**Background**

Builders of assembly lines for small electrical and mechanical goods need a floor-mounted four-axis SCARA robot. It picks parts from pallets, turns them and presses them home, in two shifts a day. We expect to sell 400 a year. Customers complain of hoses that hang beside the arm and catch on fixtures.

**Goals**

- Reach 550 mm, and work in to 210 mm from the shoulder axis. The shoulder turns at least ±150°.
- Stroke 200 mm, with the tool end coming down to 150 mm above the floor or lower.
- Payload 6 kg. The tool end bears 240 N sideways while swinging, and presses down with 165 N.
- Speeds of at least 350°/s at the shoulder, 600°/s at the elbow, 2,000 mm/s in lift and 2,000°/s in roll. Shoulder and elbow get there within 0.25 s with full payload at full reach.
- Roll at least ±300°, with 3 N m continuously.
- Repeatability ±0.02 mm in the plane.

**Constraints**

- Height up to 900 mm, mass up to 42 kg.
- Floor: four M8 bolts on a 150 mm square about the shoulder axis, and two 6 mm pins, 79 mm to each side and 58 mm in front of it.
- Tools clamp on a 25 mm h7 round end with a locating flat.
- The existing control cabinet supplies 200 V for motors rated 1,450 W in all.
- The tool gets two air lines at 5 bar, fed by 6 mm tube, and eight inputs and eight outputs at 24 V. All lines run inside the arms.
- Indoors, IP20. ISO 10218-1 applies: a power cut must not drop the load, and the arm joints need mechanical stops.
- Works cost of the arm, without cabinet: €7,000.
- We have lathes, machining centres, grinding and an assembly hall. Regular suppliers offer mouldings, forgings, weldments, sheet metal, all kinds of castings, extrusions, gears, electronics, heat treatment and finishing.

The designer's answer:

**What the joints must do**

The shoulder sees its worst case with both arms stretched and 6 kg at 550 mm. The payload alone has 6 x 0.55² = 1.8 kg m². I estimate 3.0 for the arms, and 1.8 for rotor and reducer input seen through the gearing. Reaching 350°/s in 0.25 s is 24.4 rad/s², so the shoulder needs 6.6 x 24.4 = 161 N m. The elbow, with about 1.24 kg m² and 42 rad/s², needs 52 N m. Both figures are for one joint moving at a time.

**Lift at the tip, not at the shoulder**

A lift in the pedestal would raise both arms, about 27 kg with payload, and hold 265 N. A lift at the tip raises shaft, carriage and payload, about 7.6 kg, and holds 75 N. With 1,450 W to share among four motors, the tip wins.

The reach is split 325 + 225 mm. Equal arms of 275 mm would fold further in, but the payload's inertia about the elbow would grow by half (0.275²/0.225² = 1.5). With the elbow at 145° the chosen split already comes in to 191 mm.

**A hole through both joints**

Planetary gears with 3 arcminutes of play would let the tip wander by 550 x 0.00087 = 0.5 mm. Strain wave units have practically no play. A motor in line with one would block the joint's middle, where the lines must pass. So both units are hollow, and each motor stands beside its joint and drives through a 1:1 toothed belt. The belt's errors reach the joint divided by 51.

| Joint | Motor | Continuous torque | Peak | Needed |
|---|---|---|---|---|
| Shoulder | 750 W | 2.39 x 51 x 0.75 = 91 N m | 270 N m | 161 N m |
| Elbow | 400 W | 1.27 x 51 x 0.75 = 48.6 N m | 127 N m | 52 N m |

The peaks are the reducers' limits. At the wanted speeds the motors turn at 2,975 and 5,100 rpm. The second is high for a greased unit and must be agreed with its supplier.

Each unit has its own crossed roller bearing. At full reach the weights tilt the shoulder with about 100 N m, or up to 100/0.212 = 470 N a bolt over the floor pattern's diagonal. Sixteen M5 on a 100 mm circle carry the shoulder's peak at 270/(16 x 0.05) = 340 N each. Drawn up to 5 kN, each holds some 750 N by friction.

**A plain spline with a screw beside it**

A combined screw and spline shaft would put lift and roll on one axis. It is a special unit with two driven nuts, and I expect it to cost more than a plain ball spline and a separate ball screw. The cost aim decides for the pair.

The price is an offset. The screw stands 50 mm from the shaft, so the 450 N peak makes 22.5 N m. A size 15 profile rail with one long block guides the carriage and takes most of that off the ball nut. Its static moment rating should be near 63 N m, to be confirmed.

The 200 W motor turns a screw of 30 mm lead through 32 and 40 teeth: 0.64 x 1.25 x 2π/0.03 x 0.9 = 150 N. The unloaded shaft and carriage add 16 N when pressing down. At 2,000 mm/s the motor turns at 5,000 rpm. Its brake holds 1.27 x 1.25 x 2π/0.03 = 330 N against 75 N.

The screw's top plate ends 767 mm above the floor. A 116 mm motor and its 30 mm shaft in line above it would pass 900 mm. It therefore hangs beside the column, with a belt on top.

The shaft is 25 mm outside, as the tools ask, with an 18 mm bore for the tool's lines. Fully lowered it stands 310 mm out of its nut. There 240 N makes 74 N m, and about 70 MPa at the ball grooves, where 98 MPa is usually allowed. It also bends by nearly 0.9 mm, so the robot must settle before it places a part.

**Roll in two steps**

The 100 W motor needs at least 3/(0.32 x 0.9) = 10.4:1 to give 3 N m. In one stage, a 20-tooth pinion of 3 mm pitch would need a wheel of some 199 mm, in a head 142 mm wide. Two stages, 82/20 and 52/18, give 11.84:1 and 0.32 x 11.84 x 0.9 = 3.4 N m. One sliding holder for the countershaft tensions both belts.

**Stops that give way**

An overrun of the shoulder at its drive's full 400°/s carries about 6.6 x 7.0²/2 = 162 J. A rigid stop would pass that blow to the castings. A steel post with a urethane sleeve cushions slow overruns, and its 11 mm neck bends in a fast one. At about 11 kN it must give by 162/11 = 15 mm; whether it can without breaking must be worked out and tried. At the elbow a soft aluminium pad at each end of the travel does this by being crushed. Post or pad is then renewed. Urethane rings round the shaft stop the lift at both ends.

**Castings, sheet and mouldings for 400 a year**

Base and both arms are sand cast in aluminium A356. The base is 330 mm high and hollow, and the first arm is a cable channel that widens behind its rims; sand cores form both. Pressure die casting would need costly dies at this volume and could not draw solid cores from those rooms. Grey iron with the same walls would weigh 2.7 times as much: some 9 kg more on a base casting of about 5.5 kg, which breaks the mass limit. The castings' walls get 1.2° of draft; seats, lands, holes and edges are milled.

Lids, brackets and motor plates are laser-cut steel. One motor plate serves both elbow and lift. The column is a sawn aluminium extrusion with a milled rail seat. Pulleys are turned aluminium with milled teeth.

The head cover is moulded in ABS with a 3 mm wall. A thermoformed one would need a cheaper tool, but trimming each time, and it thins at its corners. The moulding tool has to be spread over several years. Below, a moulded tray covers the roll belts.

Motors, reducers, spline, screw, rail, bearings, belts and connectors are bought.

**Lines from floor to tool**

The lines form a 20 mm bundle. It passes acetal sleeves of 27 mm bore in the shoulder and 24 mm in the elbow. Rubber grommets grip it on both sides of each joint, so the free length twists. In the head the air lines step down to 4 mm tube. With the tool's lead they roll in a loop beside the column, then run down the hollow shaft, where the roll twists them. A 19-pole socket in the tip takes sixteen signals and the supply.

**Building and reaching it again**

Reducer, flange and bell go into the base as one unit. The shoulder motor comes in from behind and rises onto two guide pins, and jack screws tension its belt. The head is built on a bench: roll drive parts, column, spline, elbow unit, carriage with rail, screw and lift motor. The first arm goes on the shoulder, the second arm on the first, and then the lines are threaded one at a time, widest plug first.

For service, the hatch opens on the first harness clamp and the battery board. The shoulder motor plate is open in front, so a new belt passes over the harness.

**Check against the brief**

- Reach 550 mm, inner radius 191 mm, shoulder ±170°: met.
- Stroke 200 mm, tool end down to 133 mm: met.
- 6 kg: 161 of 270 N m, 52 of 127 N m and, in the lift, 75 of 150 N: met by calculation. 240 N sideways: the shaft bears it, with the bending named above; the spline nut and its bearing are to be tested.
- Pressing 165 N: met for short presses, with 450 N at the peak. In continuous use the calculated 166 N leaves no reserve for friction in rail and spline, so it falls short. A lift pinion of 30 teeth would add 10 N; to be tested.
- Speeds and 0.25 s: the torques suffice by calculation with one joint moving at a time; both together, and the speeds, are to be tested.
- Roll ±360° and 3.4 N m: met by calculation.
- Repeatability: to be tested.
- Two shifts a day: not shown. The life of reducers and bearings, and the motors' heat under the closed cover, must be worked out for a typical cycle.
- Height 798 mm: met. Mass about 37 kg: met by estimate.
- Floor bolts 150 mm apart, pins at 79 and 58 mm, tool end 25 h7 with a flat, 200 V and 750 + 400 + 200 + 100 = 1,450 W: met.
- Lines inside the arms, two for air, sixteen signals: met. The air narrows to a 2.5 mm bore, so its flow is to be tested, as is the life of the lines that twist.
- IP20 and ISO 10218-1: to be tested. The brake and the stops serve the latter.
- Cost: not costed; quotes must be held against the €7,000 before release. Sand castings, the separate screw and spline, and the shared motor plate serve it.

Weak spots: a full-speed crash costs a post or a pad. After one in the lift, the rail must be inspected and set again, because the blow can reach the block's rating. That stays open: it needs a longer buffer or a stronger block. The rail also needs careful alignment with the shaft. Inside the cover the top plate has under 2 mm of room, which the moulding's warp must not use up; its moulder must confirm that.

design.py (build123d, millimetres) builds the pieces and their assembly, and ends with product, the parts list, where each made piece names the folder of its shop programs. Its other words: bodies: what moves as one, the first standing still; joins: how the copies of a body hold; joints: a tree, each at 0 in the pose drawn; stops: copies that meet at the end of a range; couples: gears, screws, belts and cables; cables: drawn only; order: each copy with the way it comes from, and how far; show: about six seconds of the product at work; stands: false if it is held, hung or bolted down; mounted: what a wall, door or bench holds; yearly: how many are made in a year; spec: the ratings, loads, sizes and flows of such a product; drives: what moves each axis; tools: tool points with their payload; tolerances: datums, sizes and fits that matter, by piece. Part 1 of 5:

FILE: design.py
"""Four-axis SCARA robot: 550 mm reach, 200 mm stroke, 6 kg payload, harness inside the arms."""

import math
from collections import namedtuple
from functools import cache

from build123d import *


# ---------------------------------------------------------------- Axes
ARM_1, ARM_2 = 325, 225
SHOULDER_ANGLE, ELBOW_ANGLE = -50, 50  # from the arm stretched out over the base's front
SHOULDER_RANGE, ELBOW_RANGE, ROLL_RANGE = 170, 145, 360
TIP_Z, TIP_LOWEST, STROKE = 231, 133, 200
ARM_Z, HEAD_Z = 352, 432  # undersides of the first and second arm

# ---------------------------------------------------------------- Shop sizes
UP, DOWN = (0, 0, 1), (0, 0, -1)
ON_FLOOR = (Align.CENTER, Align.CENTER, Align.MIN)
LEAD_IN, FIT, STOCK = 0.5, 0.04, 2
EDGE_BREAK = 0.4  # milled on the edges of base and arms that a hand meets; hatch, rear panel and bottom lid are tumbled
DRAFT = 1.2  # degrees on the castings' walls
SLOPE = math.tan(math.radians(DRAFT))
SHEET, BEND_R = 2, 2
PITCH = {3: 0.5, 4: 0.7, 5: 0.8, 6: 1, 8: 1.25, 10: 1.5}
CLEAR = {3: 3.4, 4: 4.5, 5: 5.5, 6: 6.6, 8: 9}
HEAD_D = {3: 5.5, 4: 7, 5: 8.5, 6: 10, 8: 13}
DOWEL_D, DOWEL_L, DOWEL_PRESS, DOWEL_SLIP, BEARING_PRESS = 4, 12, 3.98, 4.05, 0.01
DIAMOND_D, DIAMOND_H, DIAMOND_LAND, DIAMOND_SHANK, DIAMOND_SHANK_L = 3.95, 5.8, 1, 3, 6  # a relieved pin, which clocks a part beside its pilot and gives 0.1 either way along the radius
GAUGE_D = 5  # the pin that is put through a joint to set its zero
CLINCH_D, STANDOFF_D, TERMINAL_T, TERMINAL_L = 5.4, 4.2, 0.8, 12

Holes = namedtuple("Holes", "name kind places way d depth pitch through", defaults=(0, False))
Seat = namedtuple("Seat", "name at way d depth fits through", defaults=(True, False))


def ring(r, count, first=0):
    return [(r * math.cos(a), r * math.sin(a)) for a in (math.radians(first + k * 360 / count) for k in range(count))]


def paired(*points):
    """Each point and its mirror image across the X axis."""
    return [(x, side * y) for x, y in points for side in (1, -1)]


def both_sides(*points):
    """Each point and its mirror image across the Y axis."""
    return [(side * x, y) for x, y in points for side in (1, -1)]


def level(points, z, about=(0, 0)):
    return [(x + about[0], y + about[1], z) for x, y in points]


def drilled(name, places, way, d, depth, through=True):
    return Holes(name, "drill", places, way, d, depth, 0, through)


def tapped(name, places, way, d, depth, through=False, pitch=0):
    return Holes(name, "tap", places, way, d, depth, pitch or PITCH[d], through)


def reamed(name, places, way, d, depth, through=False):
    return Holes(name, "ream", places, way, d, depth, 0, through)


def sunk(name, places, way, d, depth):
    return Holes(name, "sink", places, way, d, depth)


def pilot(holes):
    """Diameter and depth of the drill that goes before a tap or reamer."""
    if holes.kind == "tap":
        return round((holes.d - holes.pitch) * 10 + 0.01) / 10, holes.depth + (0 if holes.through else 3 * holes.pitch)
    if holes.kind == "ream":
        return round(holes.d) - 0.2, holes.depth + (0 if holes.through else 1)
    return holes.d, holes.depth


def drill(groups):
    """Cuts groups of holes into the part that is being built."""
    for holes in groups:
        with Locations(*[Plane(place, z_dir=holes.way).location for place in holes.places]):
            for d, depth in {(holes.d, holes.depth), pilot(holes)}:
                Cylinder(d / 2, depth, align=ON_FLOOR, mode=Mode.SUBTRACT)


def outline(points, plane=Plane.XY):
    """A polygon; a third number rounds that corner."""
    with BuildSketch() as sketch:
        corners = [p[:2] for p in points]
        turn = sum(a[0] * b[1] - b[0] * a[1] for a, b in zip(corners, corners[1:] + corners[:1]))
        Polygon(*(corners if turn > 0 else corners[::-1]), align=None)
        for x, y, r in (p for p in points if len(p) > 2 and p[2]):
            fillet(sketch.vertices().sort_by_distance((x, y, 0))[0], r)
    return plane * sketch.sketch


def mirrored(half):
    """The whole of an outline that is symmetric about the X axis."""
    return [*half, *[(p[0], -p[1], *p[2:]) for p in half[::-1] if p[1]]]


def oblong(x0, x1, y0, y1, r=0, plane=Plane.XY):
    return outline([(x0, y0, r), (x1, y0, r), (x1, y1, r), (x0, y1, r)], plane)


def flat(z):
    return Plane.XY.offset(z)


def inset(sketch, by):
    return Sketch([Face(sketch.face().outer_wire().offset_2d(-by, kind=Kind.INTERSECTION))]) if by else sketch


def spin(points, mode=Mode.ADD, at=(0, 0, 0)):
    """Revolves corners (r, z) about an upright axis, in the part that is being built."""
    revolve(Pos(at) * outline(points, Plane.XZ), Axis(at, UP), mode=mode)


def bore(seats):
    """Cuts round seats into the part that is being built; those that take a part have a lead-in."""
    for seat in seats:
        r, s = seat.d / 2, seat.way[2]
        mouth = [(r + LEAD_IN, 0), (r, s * LEAD_IN)] if seat.fits else [(r, 0)]
        spin([(0, 0), *mouth, (r, s * seat.depth), (0, s * seat.depth)], Mode.SUBTRACT, seat.at)


def stepped(*steps, edge=LEAD_IN, inside=False):
    """The profile of steps (d, from z, to z), rising in z, with its outer corners chamfered."""
    points = []
    for k, (d, z0, z1) in enumerate(steps):
        r, sign = d / 2, 1 if inside else -1
        for z, way, other in ((z0, 1, steps[k - 1] if k else None), (z1, -1, steps[k + 1] if k + 1 < len(steps) else None)):
            rise = edge * 2 if other is None else sign * (other[0] / 2 - r)
            c = min(edge, rise / 2)
            points += [(r + sign * c, z), (r, z + way * c)][::way] if r and c > 0.1 else [(r, z)]
    return points


Turned = namedtuple("Turned", "outside inside")


def turn(profile):
    outside, inside = profile
    spin(outside + (inside or [(0, outside[0][1]), (0, outside[-1][1])])[::-1])


# ---------------------------------------------------------------- Strain wave units and servo motors
Unit = namedtuple("Unit", "ring_d ring_circle output_d output_circle m flex_d shaft_d bore boss_d output_h ring_h length seals grease")
SHOULDER_UNIT = Unit(142, 132, 110, 100, 5, 81, 45, 36, 72, 34, 24, 68, (85, 118), (45, -45))  # size 32, hollow shaft
ELBOW_UNIT = Unit(110, 102, 85, 77, 4, 63, 38, 29, 56, 19, 20, 55.5, (65, 91), (0, 135))  # size 25, hollow shaft
UNIT_RATIO = 51  # 50:1 with the circular spline as the output
UNIT_BOSS, UNIT_PILOT, COVER_T, FLEX_T, CORD = 4, 3, 6, 3, 1.5
GREASE_BORE, PORT_SEAL, PORT_CORD, PORT_SEAT = 3.3, 4, 1, 0.75

Servo = namedtuple("Servo", "side pilot circle m screws shaft shaft_l flange stator brake encoder key")
SERVO_750 = Servo(80, 70, 90, 6, 4, 19, 35, 8, 90, 0, 22, 6)
SERVO_400 = Servo(60, 50, 70, 5, 4, 14, 30, 7, 78, 0, 21, 5)
SERVO_200 = Servo(60, 50, 70, 5, 4, 14, 30, 7, 58, 37, 21, 5)
SERVO_100 = Servo(40, 30, 46, 4, 2, 8, 25, 5, 72, 0, 20, 2)
SOCKET_H, PLUG_H, PLUG_W, SHAFT_SHOULDER = 5, 7, 12, 3.5
PLUG_NOSES = {"power": (8, 8), "encoder": (10, 5), "brake": (9, 6.5)}  # none goes into another's socket


def ring_screws(unit):
    return ring(unit.ring_circle / 2, 12, 15)


def output_screws(unit):
    return ring(unit.output_circle / 2, 16, 11.25)


def output_dowel(unit):
    return [(-unit.output_circle / 2, 0)]


def grease_ports(unit):
    """Inlet and vent, between the output screws."""
    return [ring(unit.output_circle / 2, 1, angle)[0] for angle in unit.grease]


def input_screws(unit):
    return ring((unit.shaft_d + unit.bore) / 4, 6)


def servo_screws(servo):
    return ring(servo.circle / 2, servo.screws, -45)


# ---------------------------------------------------------------- Base
BASE_R, BASE_BACK, BASE_TOP, BLOCK_TOP, BLOCK_FRONT, BASE_WALL = 89, 116, 313, 330, 25, 9
FOOT_FRONT, FOOT_T, FOOT_CORNER, FOOT_EDGE, FOOT_BLEND, FLOOR_BOLT = -92, 20, 10, 2.5, 5, 75
FOOT_RELIEF, RELIEF_HALF, RELIEF_FROM, RELIEF_TO = 2, 50, -50, 58  # the foot stands on four corner pads
FLANK, FLANK_TOP, COVE_R, CREST_R = 80, 110, 16, 6
POCKET_FRONT, POCKET_BACK, POCKET_X, POCKET_R, POCKET_LIP = 56, 93, 62, 10, 3
HATCH_HALF, HATCH_LOW, HATCH_HIGH, HATCH_CORNER, HATCH_GAP = 64.5, 27, 212, 5, 1
HATCH_SEAT, HATCH_FLANGE, HATCH_WALL, HATCH_RIM = -55, 5, 5, 13
HATCH_SCREWS = both_sides((58.5, 38), (58.5, 119), (58.5, 200))
BASE_BORE, BASE_ROOF, BASE_SILL, BAY, WINDOW_HALF = 150, 297, 14, -45, 50
REAR_HALF, REAR_LOW, REAR_HIGH, PANEL_LAP = 54, 34, 288, 15  # rear opening
PANEL_SCREWS = both_sides((62, 28), (62, 140), (62, 218), (62, 294))
SUMP_FRONT, SUMP_BACK, SUMP_LAP, SUMP_DEPTH = -44, 90, 12, 5  # opening in the foot
SUMP_SCREWS = both_sides((56, -28), (56, 74))
FLOOR_PINS = both_sides((79, -58))  # 6 H7, for the mounting plate's pins
STOP_R, STOP_PIT, STOP_PIT_HALF, STOP_PIT_BACK = 101, 15, 26, 112  # the stop's post stands in a pit, where it has room to bend
STOP_SHANK_D, STOP_SHANK_L, STOP_SCREW_Z, STOP_GROOVE_D, STOP_GROOVE_W = 18, 22, -15, 16, 5  # a set screw in the groove keeps it in its socket
STOP_D, STOP_CONE, STOP_TIP_D, STOP_H, STOP_SLEEVE_D, STOP_SLEEVE_Z = 11, 3.5, 9, 35.5, 20, 21
STOP_FLOOR = BLOCK_TOP - STOP_PIT
RANGE_HOLES = [ring(STOP_R, 1, 90 + a)[0] for a in (-29, 29, -48, 48)]  # M10, for the user's screws that narrow the range
FLANGE_T, FLANGE_RING_D, FLANGE_TOP = 10, 140, 341
FLANGE_SPIGOT, SPIGOT_PLAY = 8, 0.12
FLANGE_SCREWS, FLANGE_DOWEL = ring(82, 16, 6), ring(82, 1, 107)
RING_DOWEL, SHOULDER_GAUGE_R, SHOULDER_GAUGE_ANGLE = [(SHOULDER_UNIT.ring_circle / 2, 0)], 63.5, 30
BOSS_H = 10  # the first arm's boss over the flange
SHOULDER_FACE = ARM_Z - BOSS_H + UNIT_PILOT
SHOULDER_SEAT = SHOULDER_FACE - SHOULDER_UNIT.output_h
BELL_TOP = SHOULDER_SEAT - SHOULDER_UNIT.ring_h
BELL_D, BELL_H, BELL_GAP = 116, 33, 34
BELL_SCREWS, BELL_TAPS = both_sides((46, -12), (20, -43)), both_sides((43, 6), (42, -29))
GUIDE_PINS, GUIDE_D, GUIDE_L, JACK_FACE, JACK_L = both_sides((45, 22)), 6, 20, 36, 16  # the motor plate slides on the pins, and its jack screws push against them
SHOULDER_MOTOR, SHOULDER_PLATE_T, SLOT_PLAY = (0, 65), 8, 4
SHOULDER_MOTOR_Z = BELL_TOP - BELL_H - SHOULDER_PLATE_T
POWER_PORT, SIGNAL_PORT, AIR_PORTS, EARTH_STUD = (26, 96), (-26, 96), both_sides((11, 58)), (40, 46)  # x, z on the rear panel
PORT_D, PORT_SCREWS, AIR_D = 28, both_sides((14, 14), (14, -14)), 12
BASE_EARTH = (56, 5)  # on the floor inside


def base_plan(r, back, corner=0, plane=Plane.XY):
    with BuildSketch() as plan:
        add(outline([(-r, 0), (r, 0), (r, back, corner), (-r, back, corner)]))
        Circle(r, mode=Mode.ADD)
    return plane * plan.sketch


def drawn_sideways(points, half, mode=Mode.ADD):
    """A side outline (y, z) drawn out to both flanks with the pattern's draft."""
    extrude(outline(points, Plane.YZ), half, both=True, taper=DRAFT, mode=mode)


def creases(part):
    """The edges at which two faces meet at an angle."""
    normals = {}
    for face in part.faces():
        for edge in face.edges():
            normals.setdefault(edge, []).append(face.normal_at(edge @ 0.5))
    return [edge for edge, pair in normals.items() if pair[0].get_angle(pair[-1]) > 2]


@cache
def base_skin():
    """The pedestal's outside as cast; it parts down its middle."""
    s = STOCK + BASE_R * SLOPE
    with BuildPart() as skin:
        extrude(base_plan(BASE_R, BASE_BACK + 10, plane=flat(10)), BLOCK_TOP)
        with BuildPart():
            low, r = FOOT_T - 0.5, BASE_R + FOOT_BLEND
            spin([(BASE_R - 5, 10), (r + 1, 10), (r + 1, low), (BASE_R, low, FOOT_BLEND), (BASE_R, low + 8), (BASE_R - 5, low + 8)])
            extrude(oblong(-FLANK - 5, FLANK + 5, FOOT_FRONT + 0.5, -10), 40, mode=Mode.INTERSECT)
        for side in (1, -1):
            cove = [(BASE_R + 9, FLANK_TOP + 9), (BASE_R, FLANK_TOP + 9), (BASE_R, FLANK_TOP - 1, CREST_R), (FLANK, FLANK_TOP - 8, COVE_R)]
            relief = lambda *foot: outline([(side * p[0], *p[1:]) for p in (*foot, *cove)], Plane.XZ.offset(-FLOOR_BOLT))
            extrude(relief((FLANK, FOOT_T - 0.6, FOOT_BLEND), (BASE_R, FOOT_T - 0.6, FOOT_EDGE), (BASE_R, FOOT_T / 2), (BASE_R + 9, FOOT_T / 2)), 200, dir=(0, -1, 0), mode=Mode.SUBTRACT)
            extrude(relief((FLANK, 0), (BASE_R + 9, 0)), FLOOR_BOLT - POCKET_FRONT + POCKET_LIP + 0.5, dir=(0, -1, 0), mode=Mode.SUBTRACT)
            pocket = oblong(POCKET_FRONT, POCKET_BACK, 0, FLANK_TOP + 2, POCKET_R, Plane.YZ.offset(side * (BASE_R + 1)))
            with BuildPart(mode=Mode.SUBTRACT) as niche:
                extrude(pocket if side < 0 else Sketch([-pocket.face()]), BASE_R + 1 - POCKET_X, taper=2)
                fillet(niche.faces().sort_by(Axis.X)[0 if side > 0 else -1].edges(), 7)
        fillet([edge for edge in creases(skin) if POCKET_FRONT < edge.center().Y < POCKET_BACK and 11 < edge.center().Z < FLANK_TOP + 3], POCKET_LIP)
        with BuildPart() as foot:
            top = FOOT_T + FLOOR_BOLT * SLOPE
            drawn_sideways([(-100, -10), (130, -10), (130, top), (-100, top)], BASE_R + 5)
            front = FOOT_FRONT - 1
            plan = [(0, front), (BASE_R, front + BASE_R * SLOPE, FOOT_CORNER), (BASE_R, 128), (-BASE_R, 128), (-BASE_R, front + BASE_R * SLOPE, FOOT_CORNER)]
            extrude(outline(plan, flat(-9)), 40, mode=Mode.INTERSECT)
            rim = foot.edges().filter_by_position(Axis.Z, FOOT_T - 1, top + 1).filter_by(lambda edge: abs(edge.center().X) > 1 and edge.center().Y < 120)
            fillet(rim, FOOT_EDGE)
        drawn_sideways([(-110, -s), (BASE_BACK + s, -s), (BASE_BACK + s, BLOCK_TOP + s), (BLOCK_FRONT - s, BLOCK_TOP + s), (BLOCK_FRONT - s, BASE_TOP + s), (-110, BASE_TOP + s)], BASE_R + 5, Mode.INTERSECT)
    return skin.part


@cache
def base_core():
    """The room in the pedestal, with the prints that form its four openings."""
    r, flank, back, bore = BASE_R - BASE_WALL, FLANK - BASE_WALL, BASE_BACK - BASE_WALL, BASE_BORE / 2 - STOCK - 0.5
    with BuildPart() as core:
        extrude(base_plan(r, back, 8, flat(BASE_SILL)), BASE_ROOF - BASE_SILL)
        fillet(core.faces().sort_by(Axis.Z)[-1].edges(), 3)
        extrude(oblong(-r, r, 38, back, 8, flat(BASE_ROOF - 10)), 50)
        spin([(0, 0), (160, 0), (160, BLOCK_TOP - BASE_WALL), (STOP_R + 10, BLOCK_TOP - BASE_WALL, 4), (STOP_R + 8, BASE_ROOF + 5, 4), (BASE_R + 9, BASE_ROOF + 5, 4), (BASE_R + 3, BASE_ROOF, 4), (0, BASE_ROOF)], Mode.INTERSECT)
        for side in (1, -1):
            wall = [(flank, 0), (100, 0), (100, FLANK_TOP + 33), (flank, FLANK_TOP - 4, 20)]
            extrude(outline([(side * p[0], *p[1:]) for p in wall], Plane.XZ), 150, both=True, mode=Mode.SUBTRACT)
            with BuildPart(mode=Mode.SUBTRACT) as housing:
                extrude(oblong(side * REAR_HALF, side * 110, POCKET_FRONT - BASE_WALL, 150), FLANK_TOP + 2 + BASE_WALL)
                fillet(housing.edges(), 10)
        extrude(oblong(-120, BAY, 0, HATCH_HIGH + BASE_WALL, 10, Plane.YZ), 100, both=True, mode=Mode.SUBTRACT)
        with BuildPart(mode=Mode.SUBTRACT) as stop_boss:
            extrude(oblong(-STOP_PIT_HALF - 3, STOP_PIT_HALF + 3, STOP_R - STOP_SHANK_D, 130, plane=flat(REAR_HIGH)), BLOCK_TOP - REAR_HIGH)
            fillet(stop_boss.edges(), 6)
        fillet([edge for edge in creases(core) if edge.bounding_box().min.Z < BASE_SILL + 1], 3)
        spin([(0, BASE_ROOF - 10), (bore, BASE_ROOF - 10), (bore, BLOCK_TOP + 35), (0, BLOCK_TOP + 38)])
        drawn_sideways([(SUMP_FRONT, -35), (SUMP_BACK, -35), (SUMP_BACK, BASE_SILL + 10), (SUMP_FRONT, BASE_SILL + 10)], WINDOW_HALF)
        drawn_sideways([(back - 15, REAR_LOW), (BASE_BACK + 40, REAR_LOW), (BASE_BACK + 40, REAR_HIGH), (back - 15, REAR_HIGH)], REAR_HALF - 0.5)
        drawn_sideways([(-80, HATCH_LOW + HATCH_RIM), (BAY + 10, HATCH_LOW + HATCH_RIM), (BAY + 10, HATCH_HIGH - HATCH_RIM), (-80, HATCH_HIGH - HATCH_RIM)], WINDOW_HALF - 0.5)
        drawn_sideways([(-125, HATCH_LOW + STOCK), (HATCH_SEAT - STOCK, HATCH_LOW + STOCK), (HATCH_SEAT - STOCK, HATCH_HIGH - STOCK), (-125, HATCH_HIGH - STOCK)], HATCH_HALF - STOCK)
    return core.part


def hatch_outline(gap=0):
    return oblong(-HATCH_HALF - gap, HATCH_HALF + gap, HATCH_LOW - gap, HATCH_HIGH + gap, HATCH_CORNER + gap)


def sump_outline(gap=0):
    return oblong(-WINDOW_HALF - SUMP_LAP - gap, WINDOW_HALF + SUMP_LAP + gap, SUMP_FRONT - SUMP_LAP - gap, SUMP_BACK + SUMP_LAP + gap, 10 + gap)


def flange_clearing():
    with BuildSketch() as clearing:
        Circle(BASE_R + 1)
        add(oblong(-BASE_R - 14, BASE_R + 14, -BASE_R - 14, BLOCK_FRONT, 14))
    return clearing.sketch


def stop_pit():
    return oblong(-STOP_PIT_HALF, STOP_PIT_HALF, BASE_R - 12, STOP_PIT_BACK, 6.5)


BASE_SEAT = Seat("shoulder flange", (0, 0, BASE_TOP), DOWN, BASE_BORE, BASE_TOP - BASE_ROOF, through=True)
STOP_SEAT = Seat("shoulder stop", (0, STOP_R, STOP_FLOOR), DOWN, STOP_SHANK_D, STOP_SHANK_L)
BASE_HOLES = [
    drilled("floor bolts, M8 on a 150 square", level(both_sides((FLOOR_BOLT, FLOOR_BOLT), (FLOOR_BOLT, -FLOOR_BOLT)), 0), UP, CLEAR[8], FOOT_T + 2),
    reamed("floor pins", level(FLOOR_PINS, 0), UP, 6, FOOT_T + 2, True),
    tapped("sump plate screws", level(SUMP_SCREWS, SUMP_DEPTH), UP, 4, 11),
    tapped("earth screw", level([BASE_EARTH], SUMP_DEPTH), UP, 4, BASE_SILL - SUMP_DEPTH, True),
    tapped("flange screws", level(FLANGE_SCREWS, BASE_TOP), DOWN, 5, 12),
    reamed("flange dowel", level(FLANGE_DOWEL, BASE_TOP), DOWN, DOWEL_PRESS, 7),
    tapped("range screws", level(RANGE_HOLES, BLOCK_TOP), DOWN, 10, 20.5),
    tapped("the stop's set screw", [(0, BASE_BACK, STOP_FLOOR + STOP_SCREW_Z)], (0, -1, 0), 4, BASE_BACK - STOP_R - STOP_SHANK_D / 2 + 0.5, True),
    tapped("hatch screws", [(x, HATCH_SEAT, z) for x, z in HATCH_SCREWS], (0, 1, 0), 4, BAY - HATCH_SEAT, True),
    tapped("rear panel screws", [(x, BASE_BACK, z) for x, z in PANEL_SCREWS], (0, -1, 0), 4, 11),
]


def make_base():
    with BuildPart() as base:
        add(base_skin())
        add(base_core(), mode=Mode.SUBTRACT)
        extrude(oblong(-100, 100, -100, BASE_BACK), BLOCK_TOP, mode=Mode.INTERSECT)
        extrude(flat(BASE_TOP) * flange_clearing(), 30, mode=Mode.SUBTRACT)
        extrude(flat(STOP_FLOOR) * stop_pit(), STOP_PIT, mode=Mode.SUBTRACT)
        bore([BASE_SEAT, STOP_SEAT])
        extrude(Plane.XZ.offset(-HATCH_SEAT) * hatch_outline(HATCH_GAP), 50, mode=Mode.SUBTRACT)
        extrude(sump_outline(0.5), SUMP_DEPTH, mode=Mode.SUBTRACT)
        extrude(oblong(-RELIEF_HALF, RELIEF_HALF, -100, 130) + oblong(-100, 100, RELIEF_FROM, RELIEF_TO), FOOT_RELIEF, mode=Mode.SUBTRACT)
        drill(BASE_HOLES)
    return base.part


@cache
def hatch_casting():
    """The hatch as cast, in the base's axes: a curved shell with a rim."""
    back = HATCH_SEAT + STOCK
    with BuildPart() as hatch:
        extrude(Plane.XZ.offset(-back) * hatch_outline(STOCK + 0.5), 45, taper=DRAFT)
        Cylinder(BASE_R, BASE_TOP, align=ON_FLOOR, mode=Mode.INTERSECT)
        with BuildPart(mode=Mode.SUBTRACT) as hollow:
            extrude(oblong(-WINDOW_HALF, WINDOW_HALF, HATCH_LOW + 5, HATCH_HIGH - 5, 8, Plane.XZ.offset(-back - 1)), 45, taper=3)
            Cylinder(BASE_R - HATCH_WALL, BASE_TOP, align=ON_FLOOR, mode=Mode.INTERSECT)
            fillet(hollow.faces().sort_by_distance((0, -BASE_R, (HATCH_LOW + HATCH_HIGH) / 2))[0].edges(), 3)
    return hatch.part


HATCH_HOLES = [
    drilled("screw holes", [(x, HATCH_SEAT, z) for x, z in HATCH_SCREWS], (0, -1, 0), CLEAR[4], 16),
    sunk("screw recesses", [(x, HATCH_SEAT - HATCH_FLANGE - 14, z) for x, z in HATCH_SCREWS], (0, 1, 0), 10, 14),
]


def make_hatch():
    with BuildPart() as hatch:
        add(hatch_casting())
        extrude(Plane.XZ.offset(-HATCH_SEAT) * hatch_outline(), 50, mode=Mode.INTERSECT)
        drill(HATCH_HOLES)
    return hatch.part


def plate(sketch, thickness, holes=()):
    with BuildPart() as part:
        extrude(sketch, thickness)
        drill(holes)
    return part.part


def pierced(sketch, *rounds):
    """A flat outline with groups of round holes (places, diameter)."""
    with BuildSketch() as blank:
        add(sketch)
        for places, d in rounds:
            with Locations(*places):
                Circle(d / 2, mode=Mode.SUBTRACT)
    return blank.sketch


def rear_panel_blank():
    edge = oblong(-REAR_HALF - PANEL_LAP, REAR_HALF + PANEL_LAP, REAR_LOW - PANEL_LAP, REAR_HIGH + PANEL_LAP, 6)
    port_screws = [(x + u, z + v) for x, z in (POWER_PORT, SIGNAL_PORT) for u, v in PORT_SCREWS]
    return pierced(edge, (PANEL_SCREWS + [EARTH_STUD], CLEAR[4]), ([POWER_PORT, SIGNAL_PORT], PORT_D + 0.6), (port_screws, CLEAR[3]), (AIR_PORTS, AIR_D + 0.6))


def make_rear_panel():
    return plate(rear_panel_blank(), SHEET)


def sump_plate_blank():
    return pierced(sump_outline(), (SUMP_SCREWS, CLEAR[4]))


def make_sump_plate():
    return plate(sump_plate_blank(), SHEET)


FLANGE_SEAT = SHOULDER_SEAT - BASE_TOP
FLANGE = Turned(
    stepped((BASE_BORE - SPIGOT_PLAY, -FLANGE_SPIGOT, 0), (2 * BASE_R, 0, FLANGE_T), (FLANGE_RING_D, FLANGE_T, FLANGE_TOP - BASE_TOP), edge=0.8),
    stepped((SHOULDER_UNIT.ring_d, -FLANGE_SPIGOT, FLANGE_SEAT), (SHOULDER_UNIT.output_d + 4, FLANGE_SEAT, FLANGE_TOP - BASE_TOP), inside=True))
FLANGE_HOLES = [
    drilled("flange screws", level(FLANGE_SCREWS, 0), UP, CLEAR[5], FLANGE_T),
    reamed("dowel", level(FLANGE_DOWEL, 0), UP, DOWEL_SLIP, 6),
    tapped("reducer screws", level(ring_screws(SHOULDER_UNIT), FLANGE_SEAT), UP, 5, 8),
    reamed("diamond pin for the reducer", level(RING_DOWEL, FLANGE_SEAT), UP, DIAMOND_SHANK - 0.02, DIAMOND_SHANK_L + 1),
    reamed("gauge pin", level(ring(SHOULDER_GAUGE_R, 1, SHOULDER_GAUGE_ANGLE - 90), FLANGE_TOP - BASE_TOP), DOWN, GAUGE_D, 8),
]


def make_shoulder_flange():
    with BuildPart() as flange:
        turn(FLANGE)
        drill(FLANGE_HOLES)
    return flange.part


STOP_POST = stepped((STOP_D, STOP_CONE, STOP_SLEEVE_Z), (STOP_TIP_D, STOP_SLEEVE_Z, STOP_H), edge=0.3)[2:]
SHOULDER_STOP = Turned([*stepped((STOP_SHANK_D - FIT, -STOP_SHANK_L, 0)), (STOP_D / 2 + 2, 0), (STOP_D / 2, STOP_CONE), *STOP_POST], [])
STOP_GROOVE = (STOP_SCREW_Z - STOP_GROOVE_W / 2, STOP_SCREW_Z + STOP_GROOVE_W / 2)


def make_shoulder_stop():
    """Its urethane sleeve cushions a slow overrun. At full speed its neck bends, at about 11 kN and 18 mm under the lug's lowest edge, and takes the blow; the post is then renewed."""
    with BuildPart() as stop:
        turn(SHOULDER_STOP)
        revolve(oblong(STOP_GROOVE_D / 2, STOP_SHANK_D, *STOP_GROOVE, plane=Plane.XZ), Axis.Z, mode=Mode.SUBTRACT)
    return stop.part


BELL = Turned(stepped((BELL_D, 0, BELL_H)), stepped((SHOULDER_UNIT.boss_d, 0, BELL_H), inside=True))
BELL_SINK = 22
BELL_HOLES = [
    drilled("screws to the reducer", level(BELL_SCREWS, 0), UP, CLEAR[5], BELL_H),
    sunk("their heads", level(BELL_SCREWS, 0), UP, 10, BELL_SINK),
    tapped("motor plate screws", level(BELL_TAPS, 0), UP, 6, 14),
    reamed("guide pins", level(GUIDE_PINS, 0), UP, GUIDE_D - 0.02, GUIDE_L / 2),
]


def bell_window():
    return oblong(-BELL_GAP, BELL_GAP, 0, BELL_D / 2 + 20)


def make_motor_bell():
    with BuildPart() as bell:
        turn(BELL)
        extrude(bell_window(), BELL_H, mode=Mode.SUBTRACT)
        drill(BELL_HOLES)
    return bell.part


# ---------------------------------------------------------------- Harness brackets and boards
BUNDLE, GRIP_D, GRIP_LIP = 24, 19, 2  # the rubber grommet under a saddle; its bore is smaller than the harness, and grips it
SADDLE_SCREW, SADDLE_HALF, SADDLE_W = 22, 29, 14
BOARD_W, BOARD_H, BOARD_T, SPACER_H, BATTERY_SPACER = 72, 64, 1.6, 8, 25
HEADER_H, BATTERY_HEADER, TRUNK_HEADER, TRUNK_PEG = 8, (-20, -18), (0, -20), (14.9, -8.7)
CELL_ROWS, CELL_PEG = (13.5, -4.5), (23.25, 6)  # holders for AA cells
HEADERS = {"elbow encoder": (5.5, -10), "lift encoder": (22, -10), "roll encoder": (-22, -10), "brake": (22, 6), "button": (-22, 6), "tool": (0, 22)}
BOARD_SCREWS = both_sides((31, 27), (31, -27))
# A bracket is a channel on four feet. Its web stands between harness and motor, so that saddle and board face the hatch, or the head's back.
Bracket = namedtuple("Bracket", "half flanges height feet clamp board window")
BASE_BRACKET = Bracket(32, 75, 180, [(-43, 45), (-11.5, 45)], 58, 146, (105, 190, -22, 22, 6))
HEAD_BRACKET = Bracket(40, 177, 177, [(-44, 49), (-18, 61)], 39, 143, (53, 108, -30, 30, 6))
BRACKET_X, BRACKET_EDGE, BRACKET_LIP, FOOT_W, FOOT_TOE = BUNDLE / 2, 5, 10, 12, 5


def flange_outline(bracket):
    """A flange's free edges (x, z), from the web's foot to its top."""
    tip = bracket.feet[0][0] - FOOT_W / 2
    return [(tip, BRACKET_EDGE), (tip, BRACKET_EDGE + SHEET), (BRACKET_X - BRACKET_LIP, bracket.flanges)]


def web_outline(bracket):
    """The web (z, y); beyond short flanges it widens for the board."""
    with BuildSketch() as web:
        add(oblong(BRACKET_EDGE, bracket.height, BEND_R - bracket.half, bracket.half - BEND_R))
        if bracket.flanges < bracket.height:
            add(oblong(bracket.flanges + 2 * SHEET, bracket.height, -BOARD_W / 2 - 1, BOARD_W / 2 + 1, 3))
        add(oblong(*bracket.window), mode=Mode.SUBTRACT)
    return web.sketch


def bracket_holes(bracket):
    return [drilled("feet", level(paired(*bracket.feet), 0), UP, CLEAR[4], SHEET),
            drilled("clinch nuts for the saddle", [(BRACKET_X, y, bracket.clamp) for y in (SADDLE_SCREW, -SADDLE_SCREW)], (1, 0, 0), CLINCH_D, SHEET),
            drilled("clinch standoffs for the board", [(BRACKET_X, y, bracket.board + z) for y, z in BOARD_SCREWS], (1, 0, 0), STANDOFF_D, SHEET)]


def bracket_part(bracket):
    inner, outer, back, root = bracket.half, bracket.half + SHEET, BRACKET_X + SHEET, bracket.half - BEND_R - 1
    with BuildPart() as part:
        section = [(back, root), (back, outer, BEND_R + SHEET), (-100, outer), (-100, inner), (BRACKET_X, inner, BEND_R), (BRACKET_X, root)]
        extrude(outline(section), bracket.flanges)
        extrude(outline([(back, BRACKET_EDGE), *flange_outline(bracket), (back, bracket.flanges)], Plane.XZ), outer, both=True, mode=Mode.INTERSECT)
        for x, y in bracket.feet:
            foot = [(inner, BRACKET_EDGE), (inner, 0, BEND_R + SHEET), (y + FOOT_TOE, 0), (y + FOOT_TOE, SHEET), (outer, SHEET, BEND_R), (outer, BRACKET_EDGE)]
            extrude(outline(foot, Plane.YZ.offset(x)), FOOT_W / 2, both=True)
        mirror(about=Plane.XZ)
        extrude(Plane((back, 0, 0), x_dir=UP, z_dir=(-1, 0, 0)) * web_outline(bracket), SHEET, dir=(-1, 0, 0))
        drill(bracket_holes(bracket))
    return part.part


def make_harness_bracket():
    return bracket_part(BASE_BRACKET)


def make_head_bracket():
    return bracket_part(HEAD_BRACKET)


def make_saddle():
    r, half = BEND_R, BUNDLE / 2
    with BuildPart() as saddle:
        side = [(half, BUNDLE, r), (half, 0, r + SHEET), (SADDLE_HALF, 0), (SADDLE_HALF, SHEET), (half + SHEET, SHEET, r), (half + SHEET, BUNDLE + SHEET, r + SHEET)]
        extrude(outline(side + [(-p[0], *p[1:]) for p in side[::-1]], Plane.YZ), SADDLE_W / 2, both=True)
        drill([drilled("screws", level(paired((0, SADDLE_SCREW)), 0), UP, CLEAR[4], SHEET)])
    return saddle.part


def bare_board(pegs, d):
    return plate(pierced(oblong(-BOARD_W / 2, BOARD_W / 2, -BOARD_H / 2, BOARD_H / 2), (BOARD_SCREWS, 3.2), (pegs, d)), BOARD_T)


def make_battery_board():
    return bare_board([(side * CELL_PEG[0], y - side * CELL_PEG[1]) for y in CELL_ROWS for side in (1, -1)], 2.6)


def make_head_board():
    return bare_board(both_sides((TRUNK_PEG[0], TRUNK_HEADER[1] + TRUNK_PEG[1])), 1.7)


def slotted(sketch, places, width, angle):
    with BuildSketch() as blank:
        add(sketch)
        with Locations(*places):
            SlotCenterToCenter(SLOT_PLAY, width, rotation=angle, mode=Mode.SUBTRACT)
    return blank.sketch


SHOULDER_PLATE_FEET = [(y, x) for x, y in paired(*BASE_BRACKET.feet)]
HARNESS_SLOT = 16  # half its width; open in front, so that the plate comes off and a new belt passes over the harness
SHOULDER_PLATE_HOLES = [
    tapped("motor screws", level(servo_screws(SERVO_750), SHOULDER_PLATE_T, SHOULDER_MOTOR), DOWN, 6, SHOULDER_PLATE_T, True),
    tapped("bracket screws", level(SHOULDER_PLATE_FEET, SHOULDER_PLATE_T), DOWN, 4, SHOULDER_PLATE_T, True),
    tapped("jack screws", [(x, JACK_FACE, SHOULDER_PLATE_T / 2) for x, y in GUIDE_PINS], (0, -1, 0), 4, 10, True),
]


def shoulder_plate_blank():
    half, waist, front, back = REAR_HALF - 2, SERVO_750.side / 2 + 1, BASE_BRACKET.feet[0][0] - FOOT_W / 2 - 1, SHOULDER_MOTOR[1] + SERVO_750.side / 2 + 3
    side = [(HARNESS_SLOT, HARNESS_SLOT, 12), (HARNESS_SLOT, front, 3), (half, front, 6), (half, JACK_FACE, 1), (waist, JACK_FACE, 0.5), (waist, back, 6)]
    edge = pierced(outline(side + [(-p[0], *p[1:]) for p in side[::-1]]), ([SHOULDER_MOTOR], SERVO_750.pilot + 0.3))
    return slotted(slotted(edge, BELL_TAPS, CLEAR[6], 90), GUIDE_PINS, GUIDE_D + 0.3, 90)


def make_shoulder_plate():
    return plate(shoulder_plate_blank(), SHOULDER_PLATE_T, SHOULDER_PLATE_HOLES)


# ---------------------------------------------------------------- First arm: z from its underside, x from the shoulder
ARM_R, ARM_H, NECK_R, NECK_TOP, LID_R = 70, 59, 62, 75, 68
ARM_WALL, ARM_RIM, ARM_RIM_H, ARM_HUB, NECK_SEAT = 7, 13, 13, 10, 58
LID_SCREWS = [(-63, 0), *paired((0, 63), (81, 63), (162, 63), (254, 63))]
BELLY_SCREWS, BELLY_FROM, BELLY_Z = [*paired((248, 63), (ARM_1 + 4, 63)), (ARM_1 + 63, 0)], 240, -1
LID_END, GREASE_PLUG, GREASE_D = 268, (ARM_1 + 43, 0), 10  # the grease gun reaches the elbow's nipple through it
LUG_FROM, LUG_STEP, LUG_TO, LUG_HALF, LUG_H, LUG_STEP_H = 84, 92, 110, 6.5, 14.5, 9  # it meets the stop's sleeve 0.6 degrees past the range
LUG_ROOT, LUG_SEAT, LUG_BOSS, LUG_SCREWS = 22, 8, 16, paired(((LUG_FROM + LUG_TO) / 2, 14))  # its root lies flush in the arm
ARM_RIBS, RIB_T, HARNESS_Z = (135, 215), 12, 33
RIB_TOP = HARNESS_Z - BUNDLE / 2
ARM_EARTHS = [(ARM_RIBS[1], 38), (ARM_RIBS[0], -38)]  # the earth comes in at one and goes on from the other
ELBOW_FACE = NECK_TOP - UNIT_PILOT
SLEEVE_SCREWS, SLEEVE_FLANGE_D, SLEEVE_FLANGE_T = ring(23, 3, 60), 54, 4
ELBOW_STOP_R, ELBOW_TRACK_W, ELBOW_TRACK_H, TRACK_END = 52, 14, 11, 164
DOG_W, DOG_H, DOG_SEAT, DOG_HALF, DOG_SINK = 12, 11.5, 7, 28.5, 4.5  # the dog under the second arm runs in the track
PAD_W, PAD_L, PAD_R, PAD_LEAN = 8, 16.5, 50.5, 6  # it meets a pad 1 degree past the range, and stands square to it so many degrees further on
PAD_PLACE = Rot(0, 0, ELBOW_RANGE + 1 + PAD_LEAN) * Pos(PAD_R, PAD_L, -PAD_W / 2)
PADS = [Pos(ARM_1, 0, NECK_TOP - ELBOW_TRACK_H + PAD_W / 2) * Rot(over, 0, 0) * PAD_PLACE for over in (0, 180)]
ELBOW_GAUGE = [(0, ELBOW_STOP_R)]
Sleeve = namedtuple("Sleeve", "d bore length")
SHOULDER_SLEEVE, ELBOW_SLEEVE = Sleeve(31, 27, 102), Sleeve(27, 24, 88)


def stadium(r, x0=0, x1=ARM_1, plane=Plane.XY):
    with BuildSketch() as sketch:
        with Locations(((x0 + x1) / 2, 0)):
            SlotCenterToCenter(x1 - x0, 2 * r)
    return plane * sketch.sketch


@cache
def arm_skin():
    """The first arm's outside as cast; it parts at its top face."""
    top, r = ARM_H + STOCK, ARM_R + 0.5
    with BuildPart() as skin:
        extrude(Sketch([-stadium(r, plane=flat(top)).face()]), top + BOSS_H + STOCK, taper=DRAFT)
        with BuildPart(mode=Mode.SUBTRACT):
            under = [(0, -20), (0, 0), (BELLY_FROM - 6, 0), (BELLY_FROM - 3, BELLY_Z - STOCK), (420, BELLY_Z - STOCK), (420, -20)]
            extrude(outline(under, Plane.XZ), 80, both=True)
            spin([(0, -20), (r - (top + 20) * SLOPE, -20), (r - top * SLOPE, 0, 3), (r + 5, 0), (r + 5, 1), (0, 1)], Mode.SUBTRACT)
        spin([(0, top - 1), (NECK_R + STOCK + 4, top - 1), (NECK_R + STOCK + 4, top), (NECK_R + STOCK, top, 3), (NECK_R + STOCK - 0.5, NECK_TOP + STOCK), (0, NECK_TOP + STOCK)], at=(ARM_1, 0, 0))
    return skin.part


@cache
def arm_core():
    """The cable channel, with the prints that form the openings under both lids."""
    r, rim = ARM_R - ARM_WALL, ARM_R - ARM_RIM
    with BuildPart() as core:
        extrude(stadium(r, plane=flat(ARM_WALL)), ARM_H - ARM_RIM_H - ARM_WALL)
        fillet(core.edges().filter_by(Plane.XY), 4)
        extrude(oblong(-rim, BELLY_FROM + 4, -rim, rim, rim - 25, flat(ARM_H - ARM_RIM_H - 5)) & stadium(rim - 0.5, plane=flat(ARM_H - ARM_RIM_H - 5)), 45, taper=DRAFT)
        spin([(0, ARM_WALL + 6), (rim, ARM_WALL + 6), (rim - 1, -30), (0, -30)], at=(ARM_1, 0, 0))
        spin([(0, 40), (47, 40), (45, NECK_SEAT - STOCK, 3), (0, NECK_SEAT - STOCK)], at=(ARM_1, 0, 0))
        spin([(0, 0), (r + 2, 0), (r + 2, ARM_WALL - 1), (rim + 1, ARM_HUB + STOCK), (0, ARM_HUB + STOCK)], Mode.SUBTRACT)
        for x in ARM_RIBS:
            flank = [(RIB_T, 0), (RIB_T, ARM_WALL), (RIB_T / 2 + 1, ARM_WALL, 3), (RIB_T / 2, RIB_TOP + STOCK, 1.5)]
            extrude(Pos(x, 0) * outline(flank + [(-p[0], *p[1:]) for p in flank[::-1]], Plane.XZ), ARM_R, both=True, mode=Mode.SUBTRACT)
        extrude(lug_root(9), LUG_BOSS + STOCK, taper=8, mode=Mode.SUBTRACT)
        for x, y in BELLY_SCREWS:
            spin([(0, 0), (8, 0), (6.5, 14, 2), (0, 14)], Mode.SUBTRACT, (x, y, 0))
    return core.part


def lug_root(gap=0):
    return oblong(LUG_FROM - gap, LUG_TO + gap, -LUG_ROOT - gap, LUG_ROOT + gap, 5 + gap)


def lug_nose():
    return oblong(LUG_FROM, LUG_TO, -LUG_HALF, LUG_HALF, 3)


def rib_seats():
    return [oblong(x - 12, x + 12, -SADDLE_HALF - 20, SADDLE_HALF + 20, 11) for x in ARM_RIBS]


def elbow_track():
    """The groove in which the elbow's stop dog runs, and in whose ends the pads have room to spread."""
    with BuildSketch() as track:
        with BuildLine(mode=Mode.PRIVATE):
            path = CenterArc((ARM_1, 0), ELBOW_STOP_R, -TRACK_END, 2 * TRACK_END)
        SlotArc(path, ELBOW_TRACK_W)
    return track.sketch

ARM_HOLES = [
    tapped("top lid screws", level(LID_SCREWS, ARM_H), DOWN, 4, 9.5),
    tapped("bottom lid screws", level(BELLY_SCREWS, BELLY_Z), UP, 4, 9.5),
    drilled("shoulder screws", level(output_screws(SHOULDER_UNIT), UNIT_PILOT - BOSS_H), UP, CLEAR[5], ARM_HUB + BOSS_H - UNIT_PILOT),
    reamed("shoulder dowel", level(output_dowel(SHOULDER_UNIT), UNIT_PILOT - BOSS_H), UP, DOWEL_SLIP, 7),
    drilled("elbow screws", level(output_screws(ELBOW_UNIT), ELBOW_FACE, (ARM_1, 0)), DOWN, CLEAR[4], ELBOW_FACE - NECK_SEAT),
    reamed("elbow dowel", level(output_dowel(ELBOW_UNIT), ELBOW_FACE, (ARM_1, 0)), DOWN, DOWEL_SLIP, 7),
    tapped("shoulder sleeve screws", level(SLEEVE_SCREWS, ARM_HUB), DOWN, 3, 7.5),
    tapped("elbow sleeve screws", level(SLEEVE_SCREWS, NECK_SEAT, (ARM_1, 0)), UP, 3, 7.5),
    tapped("saddle screws", level(paired(*[(x, SADDLE_SCREW) for x in ARM_RIBS]), RIB_TOP), DOWN, 4, 9.5),
    tapped("earth screws", level(ARM_EARTHS, RIB_TOP), DOWN, 4, 9.5),
    drilled("stop lug screws", level(LUG_SCREWS, LUG_SEAT), UP, CLEAR[8], LUG_BOSS + STOCK - LUG_SEAT),
    sunk("their heads", level(LUG_SCREWS, LUG_BOSS + STOCK), DOWN, 15, STOCK),
    tapped("shoulder grease ports", level(grease_ports(SHOULDER_UNIT), ARM_HUB), DOWN, 4, 7.5),
    drilled("shoulder grease ways", level(grease_ports(SHOULDER_UNIT), ARM_HUB), DOWN, GREASE_BORE, ARM_HUB + BOSS_H - UNIT_PILOT),
    tapped("elbow grease ports", level(grease_ports(ELBOW_UNIT), NECK_SEAT, (ARM_1, 0)), UP, 4, 7.5),
    drilled("elbow grease ways", level(grease_ports(ELBOW_UNIT), NECK_SEAT, (ARM_1, 0)), UP, GREASE_BORE, ELBOW_FACE - NECK_SEAT),
    reamed("shoulder gauge pin", level(ring(SHOULDER_GAUGE_R, 1, SHOULDER_GAUGE_ANGLE), -BOSS_H), UP, GAUGE_D, BOSS_H + ARM_HUB, True),
    reamed("elbow gauge pin", level(ELBOW_GAUGE, NECK_TOP - ELBOW_TRACK_H, (ARM_1, 0)), DOWN, GAUGE_D, NECK_TOP - ELBOW_TRACK_H - ARM_H + ARM_RIM_H, True),
]
PAD_NOTCHES = [sunk("notches for the stop pads", [(pad.position.X, pad.position.Y, NECK_TOP) for pad in PADS], DOWN, PAD_W + 0.1, ELBOW_TRACK_H)]
ARM_SEATS = [
    Seat("shoulder reducer", (0, 0, -BOSS_H), UP, SHOULDER_UNIT.output_d, UNIT_PILOT),
    Seat("elbow reducer", (ARM_1, 0, NECK_TOP), DOWN, ELBOW_UNIT.output_d, UNIT_PILOT),
    Seat("land for the shoulder screws", (0, 0, ARM_HUB + 2 * STOCK), DOWN, SHOULDER_UNIT.output_circle + 11, 2 * STOCK, False),
    Seat("land for the elbow screws", (ARM_1, 0, NECK_SEAT - 3 * STOCK), UP, ELBOW_UNIT.output_circle + 10, 3 * STOCK, False),
    Seat("shoulder sleeve", (0, 0, ARM_HUB), DOWN, SHOULDER_SLEEVE.d, ARM_HUB + BOSS_H - UNIT_PILOT, through=True),
    Seat("elbow sleeve", (ARM_1, 0, NECK_SEAT), UP, ELBOW_SLEEVE.d, ELBOW_FACE - NECK_SEAT, through=True),
]


def make_first_arm():
    with BuildPart() as arm:
        add(arm_skin())
        add(arm_core(), mode=Mode.SUBTRACT)
        spin([(NECK_R, ARM_H), (420, ARM_H), (420, 90), (0, 90), (0, NECK_TOP), (NECK_R - LEAD_IN, NECK_TOP), (NECK_R, NECK_TOP - LEAD_IN)], Mode.SUBTRACT, (ARM_1, 0, 0))
        extrude(oblong(-80, 80, -80, 80, plane=flat(-BOSS_H)), -10, mode=Mode.SUBTRACT)
        extrude(oblong(200, 420, -80, 80, plane=flat(BELLY_Z)), -10, mode=Mode.SUBTRACT)
        bore(ARM_SEATS)
        extrude(flat(NECK_TOP) * elbow_track(), -ELBOW_TRACK_H, mode=Mode.SUBTRACT)
        extrude(lug_root(0.05), LUG_SEAT, mode=Mode.SUBTRACT)
        for rib in rib_seats():
            extrude(flat(RIB_TOP) * rib, 4, mode=Mode.SUBTRACT)
        drill(ARM_HOLES + PAD_NOTCHES)
    return arm.part


def top_lid_blank():
    with BuildSketch() as lid:
        add(stadium(LID_R) & oblong(-80, LID_END + 12, -80, 80))
        with Locations((ARM_1, 0)):
            Circle(NECK_R + 1.5, mode=Mode.SUBTRACT)
        fillet(lid.vertices().group_by(Axis.X)[-1], 3)
    return pierced(lid.sketch, (LID_SCREWS, CLEAR[4]))


def make_top_lid():
    return plate(top_lid_blank(), SHEET)


def bottom_lid_blank():
    with BuildSketch() as lid:
        add(stadium(LID_R) & oblong(BELLY_FROM, 420, -80, 80))
        fillet(lid.vertices().group_by(Axis.X)[0], 4)
    return pierced(lid.sketch, (BELLY_SCREWS, CLEAR[4]), ([GREASE_PLUG], GREASE_D))


def make_bottom_lid():
    return plate(bottom_lid_blank(), SHEET)


LUG_HOLES = [tapped("screws", level(LUG_SCREWS, 0), UP, 8, LUG_SEAT, True)]


def make_stop_lug():
    with BuildPart() as lug:
        extrude(lug_nose(), -LUG_H)
        extrude(oblong(LUG_FROM - 5, LUG_STEP, -20, 20, plane=flat(-LUG_H)), LUG_H - LUG_STEP_H, mode=Mode.SUBTRACT)
        extrude(lug_root(), LUG_SEAT)
        drill(LUG_HOLES)
    return lug.part


def pad_outline():
    """Its round end lies in a notch of the neck; its face is parallel to the dog's flank."""
    lean = math.radians(PAD_LEAN)
    face = lambda x: (x, DOG_W / 2 / math.cos(lean) - (PAD_R + x) * math.tan(lean) - PAD_L)
    with BuildSketch() as pad:
        add(outline([face(-PAD_W / 2), face(PAD_W / 2), (PAD_W / 2, 0), (-PAD_W / 2, 0)]))
        Circle(PAD_W / 2)
    return pad.sketch


def make_stop_pad():
    """A slug of soft aluminium. It bears the motor's stall; an overrun at full speed, 85 J, crushes it by 8 mm at up to 17 kN against the solid land between the track's ends, and it is renewed."""
    return plate(pad_outline(), PAD_W)


DOG_SCREWS = paired(*ring(ELBOW_UNIT.ring_circle / 2, 1, 25))
DOG_HOLES = [drilled("screws", level(DOG_SCREWS, 0), UP, CLEAR[5], DOG_SEAT), sunk("their heads", level(DOG_SCREWS, 0), UP, 9, DOG_SINK),
             drilled("room for the reducer screws' tips", level(paired(ring_screws(ELBOW_UNIT)[0]), 0), UP, CLEAR[4], DOG_SEAT)]


def dog_nose():
    return oblong(ELBOW_STOP_R - DOG_W / 2, ELBOW_STOP_R + DOG_W / 2, -DOG_W / 2, DOG_W / 2, 1)


def dog_root():
    with BuildSketch() as root:
        Circle(NECK_R)
        Circle(ELBOW_UNIT.output_d / 2 + 2, mode=Mode.SUBTRACT)
        add(oblong(0, NECK_R + 1, 0.05 - DOG_HALF, DOG_HALF - 0.05), mode=Mode.INTERSECT)
        fillet(root.vertices().filter_by(lambda corner: abs(corner.Y) > 1), 1.5)
    return root.sketch


def dog_pocket():
    return oblong(ELBOW_STOP_R / 2, NECK_R + 0.5, -DOG_HALF, DOG_HALF, 5.5)


def make_stop_dog():
    """Its root lies flush in the second arm's boss, whose pocket takes the blow."""
    with BuildPart() as dog:
        extrude(dog_root(), DOG_SEAT)
        extrude(dog_nose(), -DOG_H)
        drill(DOG_HOLES)
    return dog.part


def sleeve_profile(sleeve):
    return Turned(stepped((sleeve.d - 0.1, -sleeve.length, 0), (SLEEVE_FLANGE_D, 0, SLEEVE_FLANGE_T), edge=0.3),
                  [(sleeve.bore / 2 + 0.4, -sleeve.length), (sleeve.bore / 2, 1.5 - sleeve.length), (sleeve.bore / 2, -1), (sleeve.bore / 2 + 3, SLEEVE_FLANGE_T)])


SLEEVE_HOLES = [drilled("flange screws", level(SLEEVE_SCREWS, SLEEVE_FLANGE_T), DOWN, CLEAR[3], SLEEVE_FLANGE_T)]


def sleeve_part(sleeve):
    with BuildPart() as part:
        turn(sleeve_profile(sleeve))
        drill(SLEEVE_HOLES)
    return part.part


def make_shoulder_sleeve():
    return sleeve_part(SHOULDER_SLEEVE)


def make_elbow_sleeve():
    return sleeve_part(ELBOW_SLEEVE)


# ---------------------------------------------------------------- Head cover and belt tray: z from the skirt's edge, x from the elbow
COVER_TOP, COVER_WALL, COVER_EDGE_R, SKIRT_DRAFT, SIDE_DRAFT = 366, 3, 5, 1, 2.5
SKIRT = [(280.5, 34.5, 5), (208, 71, 5), (-64, 71, 5), (-80, 36, 5)]
SKIRT_RISE, BELOW = [(120, 0), (-90, 7.5)], -8
BROW, BROW_R = [(280, 36), (268.5, 206), (247, COVER_TOP)], 40  # three points of the front's arc, which leaves the skirt in a crease
CROWN, CROWN_R, NAPE, NAPE_R = (39, COVER_TOP), 20, (36, 329), 21
BACK_ARC, BACK_R, BACK_FOOT = [(-5, 313), (-44, 289)], 14, (-58, BELOW)
CREASE = [(186, 50), (48, 63)]  # where the side leaves the skirt
NOSE, NOSE_R, NOSE_ANGLE = (258, 57), 129, 43
STEP_FOOT, STEP_CREST, STEP_RADII = 200, 194.5, (8, 10)
FLUTE_X, FLUTE_HALF, FLUTE_VEE, FLUTE_RADII = 22, 18, 16.5, (11, 12)
LEDGE_NOSE, LEDGE_FRONT, LEDGE_FLUTE, LEDGE_BACK = 40, 48, 76, 86
LEDGE_BLEND, LEDGE_BEND, LIP_R, SCREW_SEAT = 3.5, 30, 4, 8.4
COVER_FRONT_SCREWS, COVER_REAR_SCREWS = paired((207, 60.5)), paired((20, 61.5))
USER_SIDE, USER_FRONT = [(199, 8), (189, 8), (30, 23), (30, 48), (-56, 17), (-56, 72)], both_sides((10, 15))  # M4 threads for the user's hoses
SERVICE_HALF, SERVICE_TOP = 10, 50  # notch for the brake release button
TRAY = [(273, 32, 5), (207, 63, 8), (54, 63, 4)]
TRAY_DEPTH, TRAY_STEP, TRAY_STEP_DEPTH, TRAY_WALL, TRAY_EDGE_R, TRAY_ARC, TRAY_HOLE = 12, 105, 5, 2, 3, 65, 63
TRAY_BEND_R, TRAY_COVE_R = 4, 1  # the rounds in which its step and its back meet the other walls
TRAY_SCREWS, TRAY_WELL = paired((208, 50), (78, 53)), 9
SIDE_LEAN = math.tan(math.radians(SIDE_DRAFT))


def side_at(x):
    """Half the cover's width where its side, carried on down, meets z = 0."""
    (x0, z0), (x1, z1) = CREASE
    return SKIRT[1][1] + (z0 + (z1 - z0) * (x - x0) / (x1 - x0)) * (SIDE_LEAN - math.tan(math.radians(SKIRT_DRAFT)))


def cover_profile():
    with BuildSketch() as profile:
        with BuildLine():
            ThreePointArc(*BROW)
            Polyline(BROW[-1], CROWN, NAPE)
            ThreePointArc(NAPE, *BACK_ARC)
            Polyline(BACK_ARC[-1], BACK_FOOT, (BROW[0][0] + 2, BELOW), BROW[0])
        make_face()
        for corner, r in ((BROW[-1], BROW_R), (CROWN, CROWN_R), (NAPE, NAPE_R), (BACK_ARC[-1], BACK_R)):
            fillet(profile.vertices().sort_by_distance((*corner, 0))[0], r)
    return Sketch([Face(profile.face().outer_wire())])


def cover_plan():
    """One side of the cover seen from above: nose, step and flute."""
    tip = NOSE[0] + 45
    return [(tip, -100), (tip, NOSE[1] - 45 * math.tan(math.radians(NOSE_ANGLE))), (*NOSE, NOSE_R), (STEP_FOOT, NOSE[1], STEP_RADII[0]), (STEP_CREST, side_at(STEP_CREST), STEP_RADII[1]),
            (FLUTE_X + FLUTE_HALF, side_at(FLUTE_X + FLUTE_HALF), FLUTE_RADII[1]), (FLUTE_X, side_at(FLUTE_X) - FLUTE_VEE, FLUTE_RADII[0]),
            (FLUTE_X - FLUTE_HALF, side_at(FLUTE_X - FLUTE_HALF), FLUTE_RADII[1]), (-110, side_at(-110)), (-110, -100)]


def leaning(plan, wall):
    foot = Pos(0, 20 * SIDE_LEAN, -20) * inset(outline(plan), wall)
    return Solid.extrude(foot.face(), Vector(0, -SIDE_LEAN, 1) * (COVER_TOP + 40))


def between_sides(plan, wall):
    """Keeps of the part that is being built what lies between the two leaning sides."""
    add(leaning(plan, wall), mode=Mode.INTERSECT)
    add(leaning(plan, wall).mirror(Plane.XZ), mode=Mode.INTERSECT)


def ledge_profile(wall):
    corners = [(300, BELOW), (300, LEDGE_NOSE - 2), (218, LEDGE_FRONT, LEDGE_BEND), (160, LEDGE_FRONT, LEDGE_BEND), (100, LEDGE_FLUTE, LEDGE_BEND), (-10, LEDGE_FLUTE, LEDGE_BEND),
               (-30, LEDGE_BACK, LEDGE_BEND), (-100, LEDGE_BACK), (-100, BELOW)]
    return Plane.XZ * inset(outline(corners), wall)


@cache
def ledge_blend():
    """The cove in which nose, step and flute run out on one side's ledge; the screws' seats are let into it."""
    with BuildPart() as blend:
        extrude(ledge_profile(0), -90)
        add(leaning(cover_plan(), 0.1))
        extrude(oblong(-9, 285, 5, 85), LEDGE_BACK + 10, mode=Mode.INTERSECT)
        inside = lambda edge: -8 < edge.center().X < 284 and 6 < edge.center().Y < 84 and 1 < edge.center().Z < LEDGE_BACK
        fillet([edge for edge in creases(blend) if inside(edge)], LEDGE_BLEND)
        extrude(outline([(290, LEDGE_NOSE - 8), (290, 100), (220, 100)], Plane.XZ), -90, mode=Mode.SUBTRACT)
        for at, z in ((COVER_FRONT_SCREWS[0], LEDGE_FRONT), (COVER_REAR_SCREWS[0], LEDGE_FLUTE)):
            spin([(0, z), (SCREW_SEAT / 2, z), (SCREW_SEAT / 2 + 0.3, z + 6), (0, z + 6)], Mode.SUBTRACT, (*at, 0))
    return blend.part


@cache
def cover_body(wall):
    """The cover's outside, or with a wall the room within."""
    skirt = flat(-2) * inset(outline(mirrored(SKIRT)), wall)
    with BuildPart() as body:
        extrude(Plane.XZ * inset(cover_profile(), wall), 90, both=True)
        between_sides(cover_plan(), wall)
        ridge = lambda edge: edge.bounding_box().max.Z > 0 and any(abs(face.normal_at().Y) < 1e-4 for face in faces_of[edge]) and any(abs(face.normal_at().Y) > 1e-4 for face in faces_of[edge])
        faces_of = {edge: [face for face in body.faces() if edge in face.edges()] for edge in body.edges()}
        fillet(body.edges().filter_by(ridge), COVER_EDGE_R - wall)
        with BuildPart(mode=Mode.INTERSECT):
            extrude(skirt, COVER_TOP / 2, taper=SKIRT_DRAFT)
            extrude(oblong(-100, 300, -90, 90, plane=flat(COVER_TOP / 2 - 20)), COVER_TOP)
        with BuildPart() as lip:
            extrude(skirt, LEDGE_BACK - wall + 2, taper=SKIRT_DRAFT)
            fillet(lip.faces().sort_by(Axis.Z)[-1].edges(), LIP_R - wall)
            with BuildPart(mode=Mode.INTERSECT):
                extrude(ledge_profile(wall), 90, both=True)
                if not wall:
                    add([ledge_blend(), ledge_blend().mirror(Plane.XZ)])
            between_sides([(310, -100), (310, side_at(310)), *cover_plan()[-2:]], wall)
    return body.part


def under_cover():
    """All that lies under the cover's edge, and in its notch."""
    (x0, z0), (x1, z1) = SKIRT_RISE
    with BuildPart() as under:
        extrude(outline([(400, z0), (x0, z0), (x1, z1), (-200, z1), (-200, -60), (400, -60)], Plane.XZ), 200, both=True)
        notch = [(-SERVICE_HALF - 3, -10), (SERVICE_HALF + 3, -10), (SERVICE_HALF, SERVICE_TOP, 5), (-SERVICE_HALF, SERVICE_TOP, 5)]
        extrude(outline(notch, Plane.YZ.offset(-72)), -128)
    return under.part
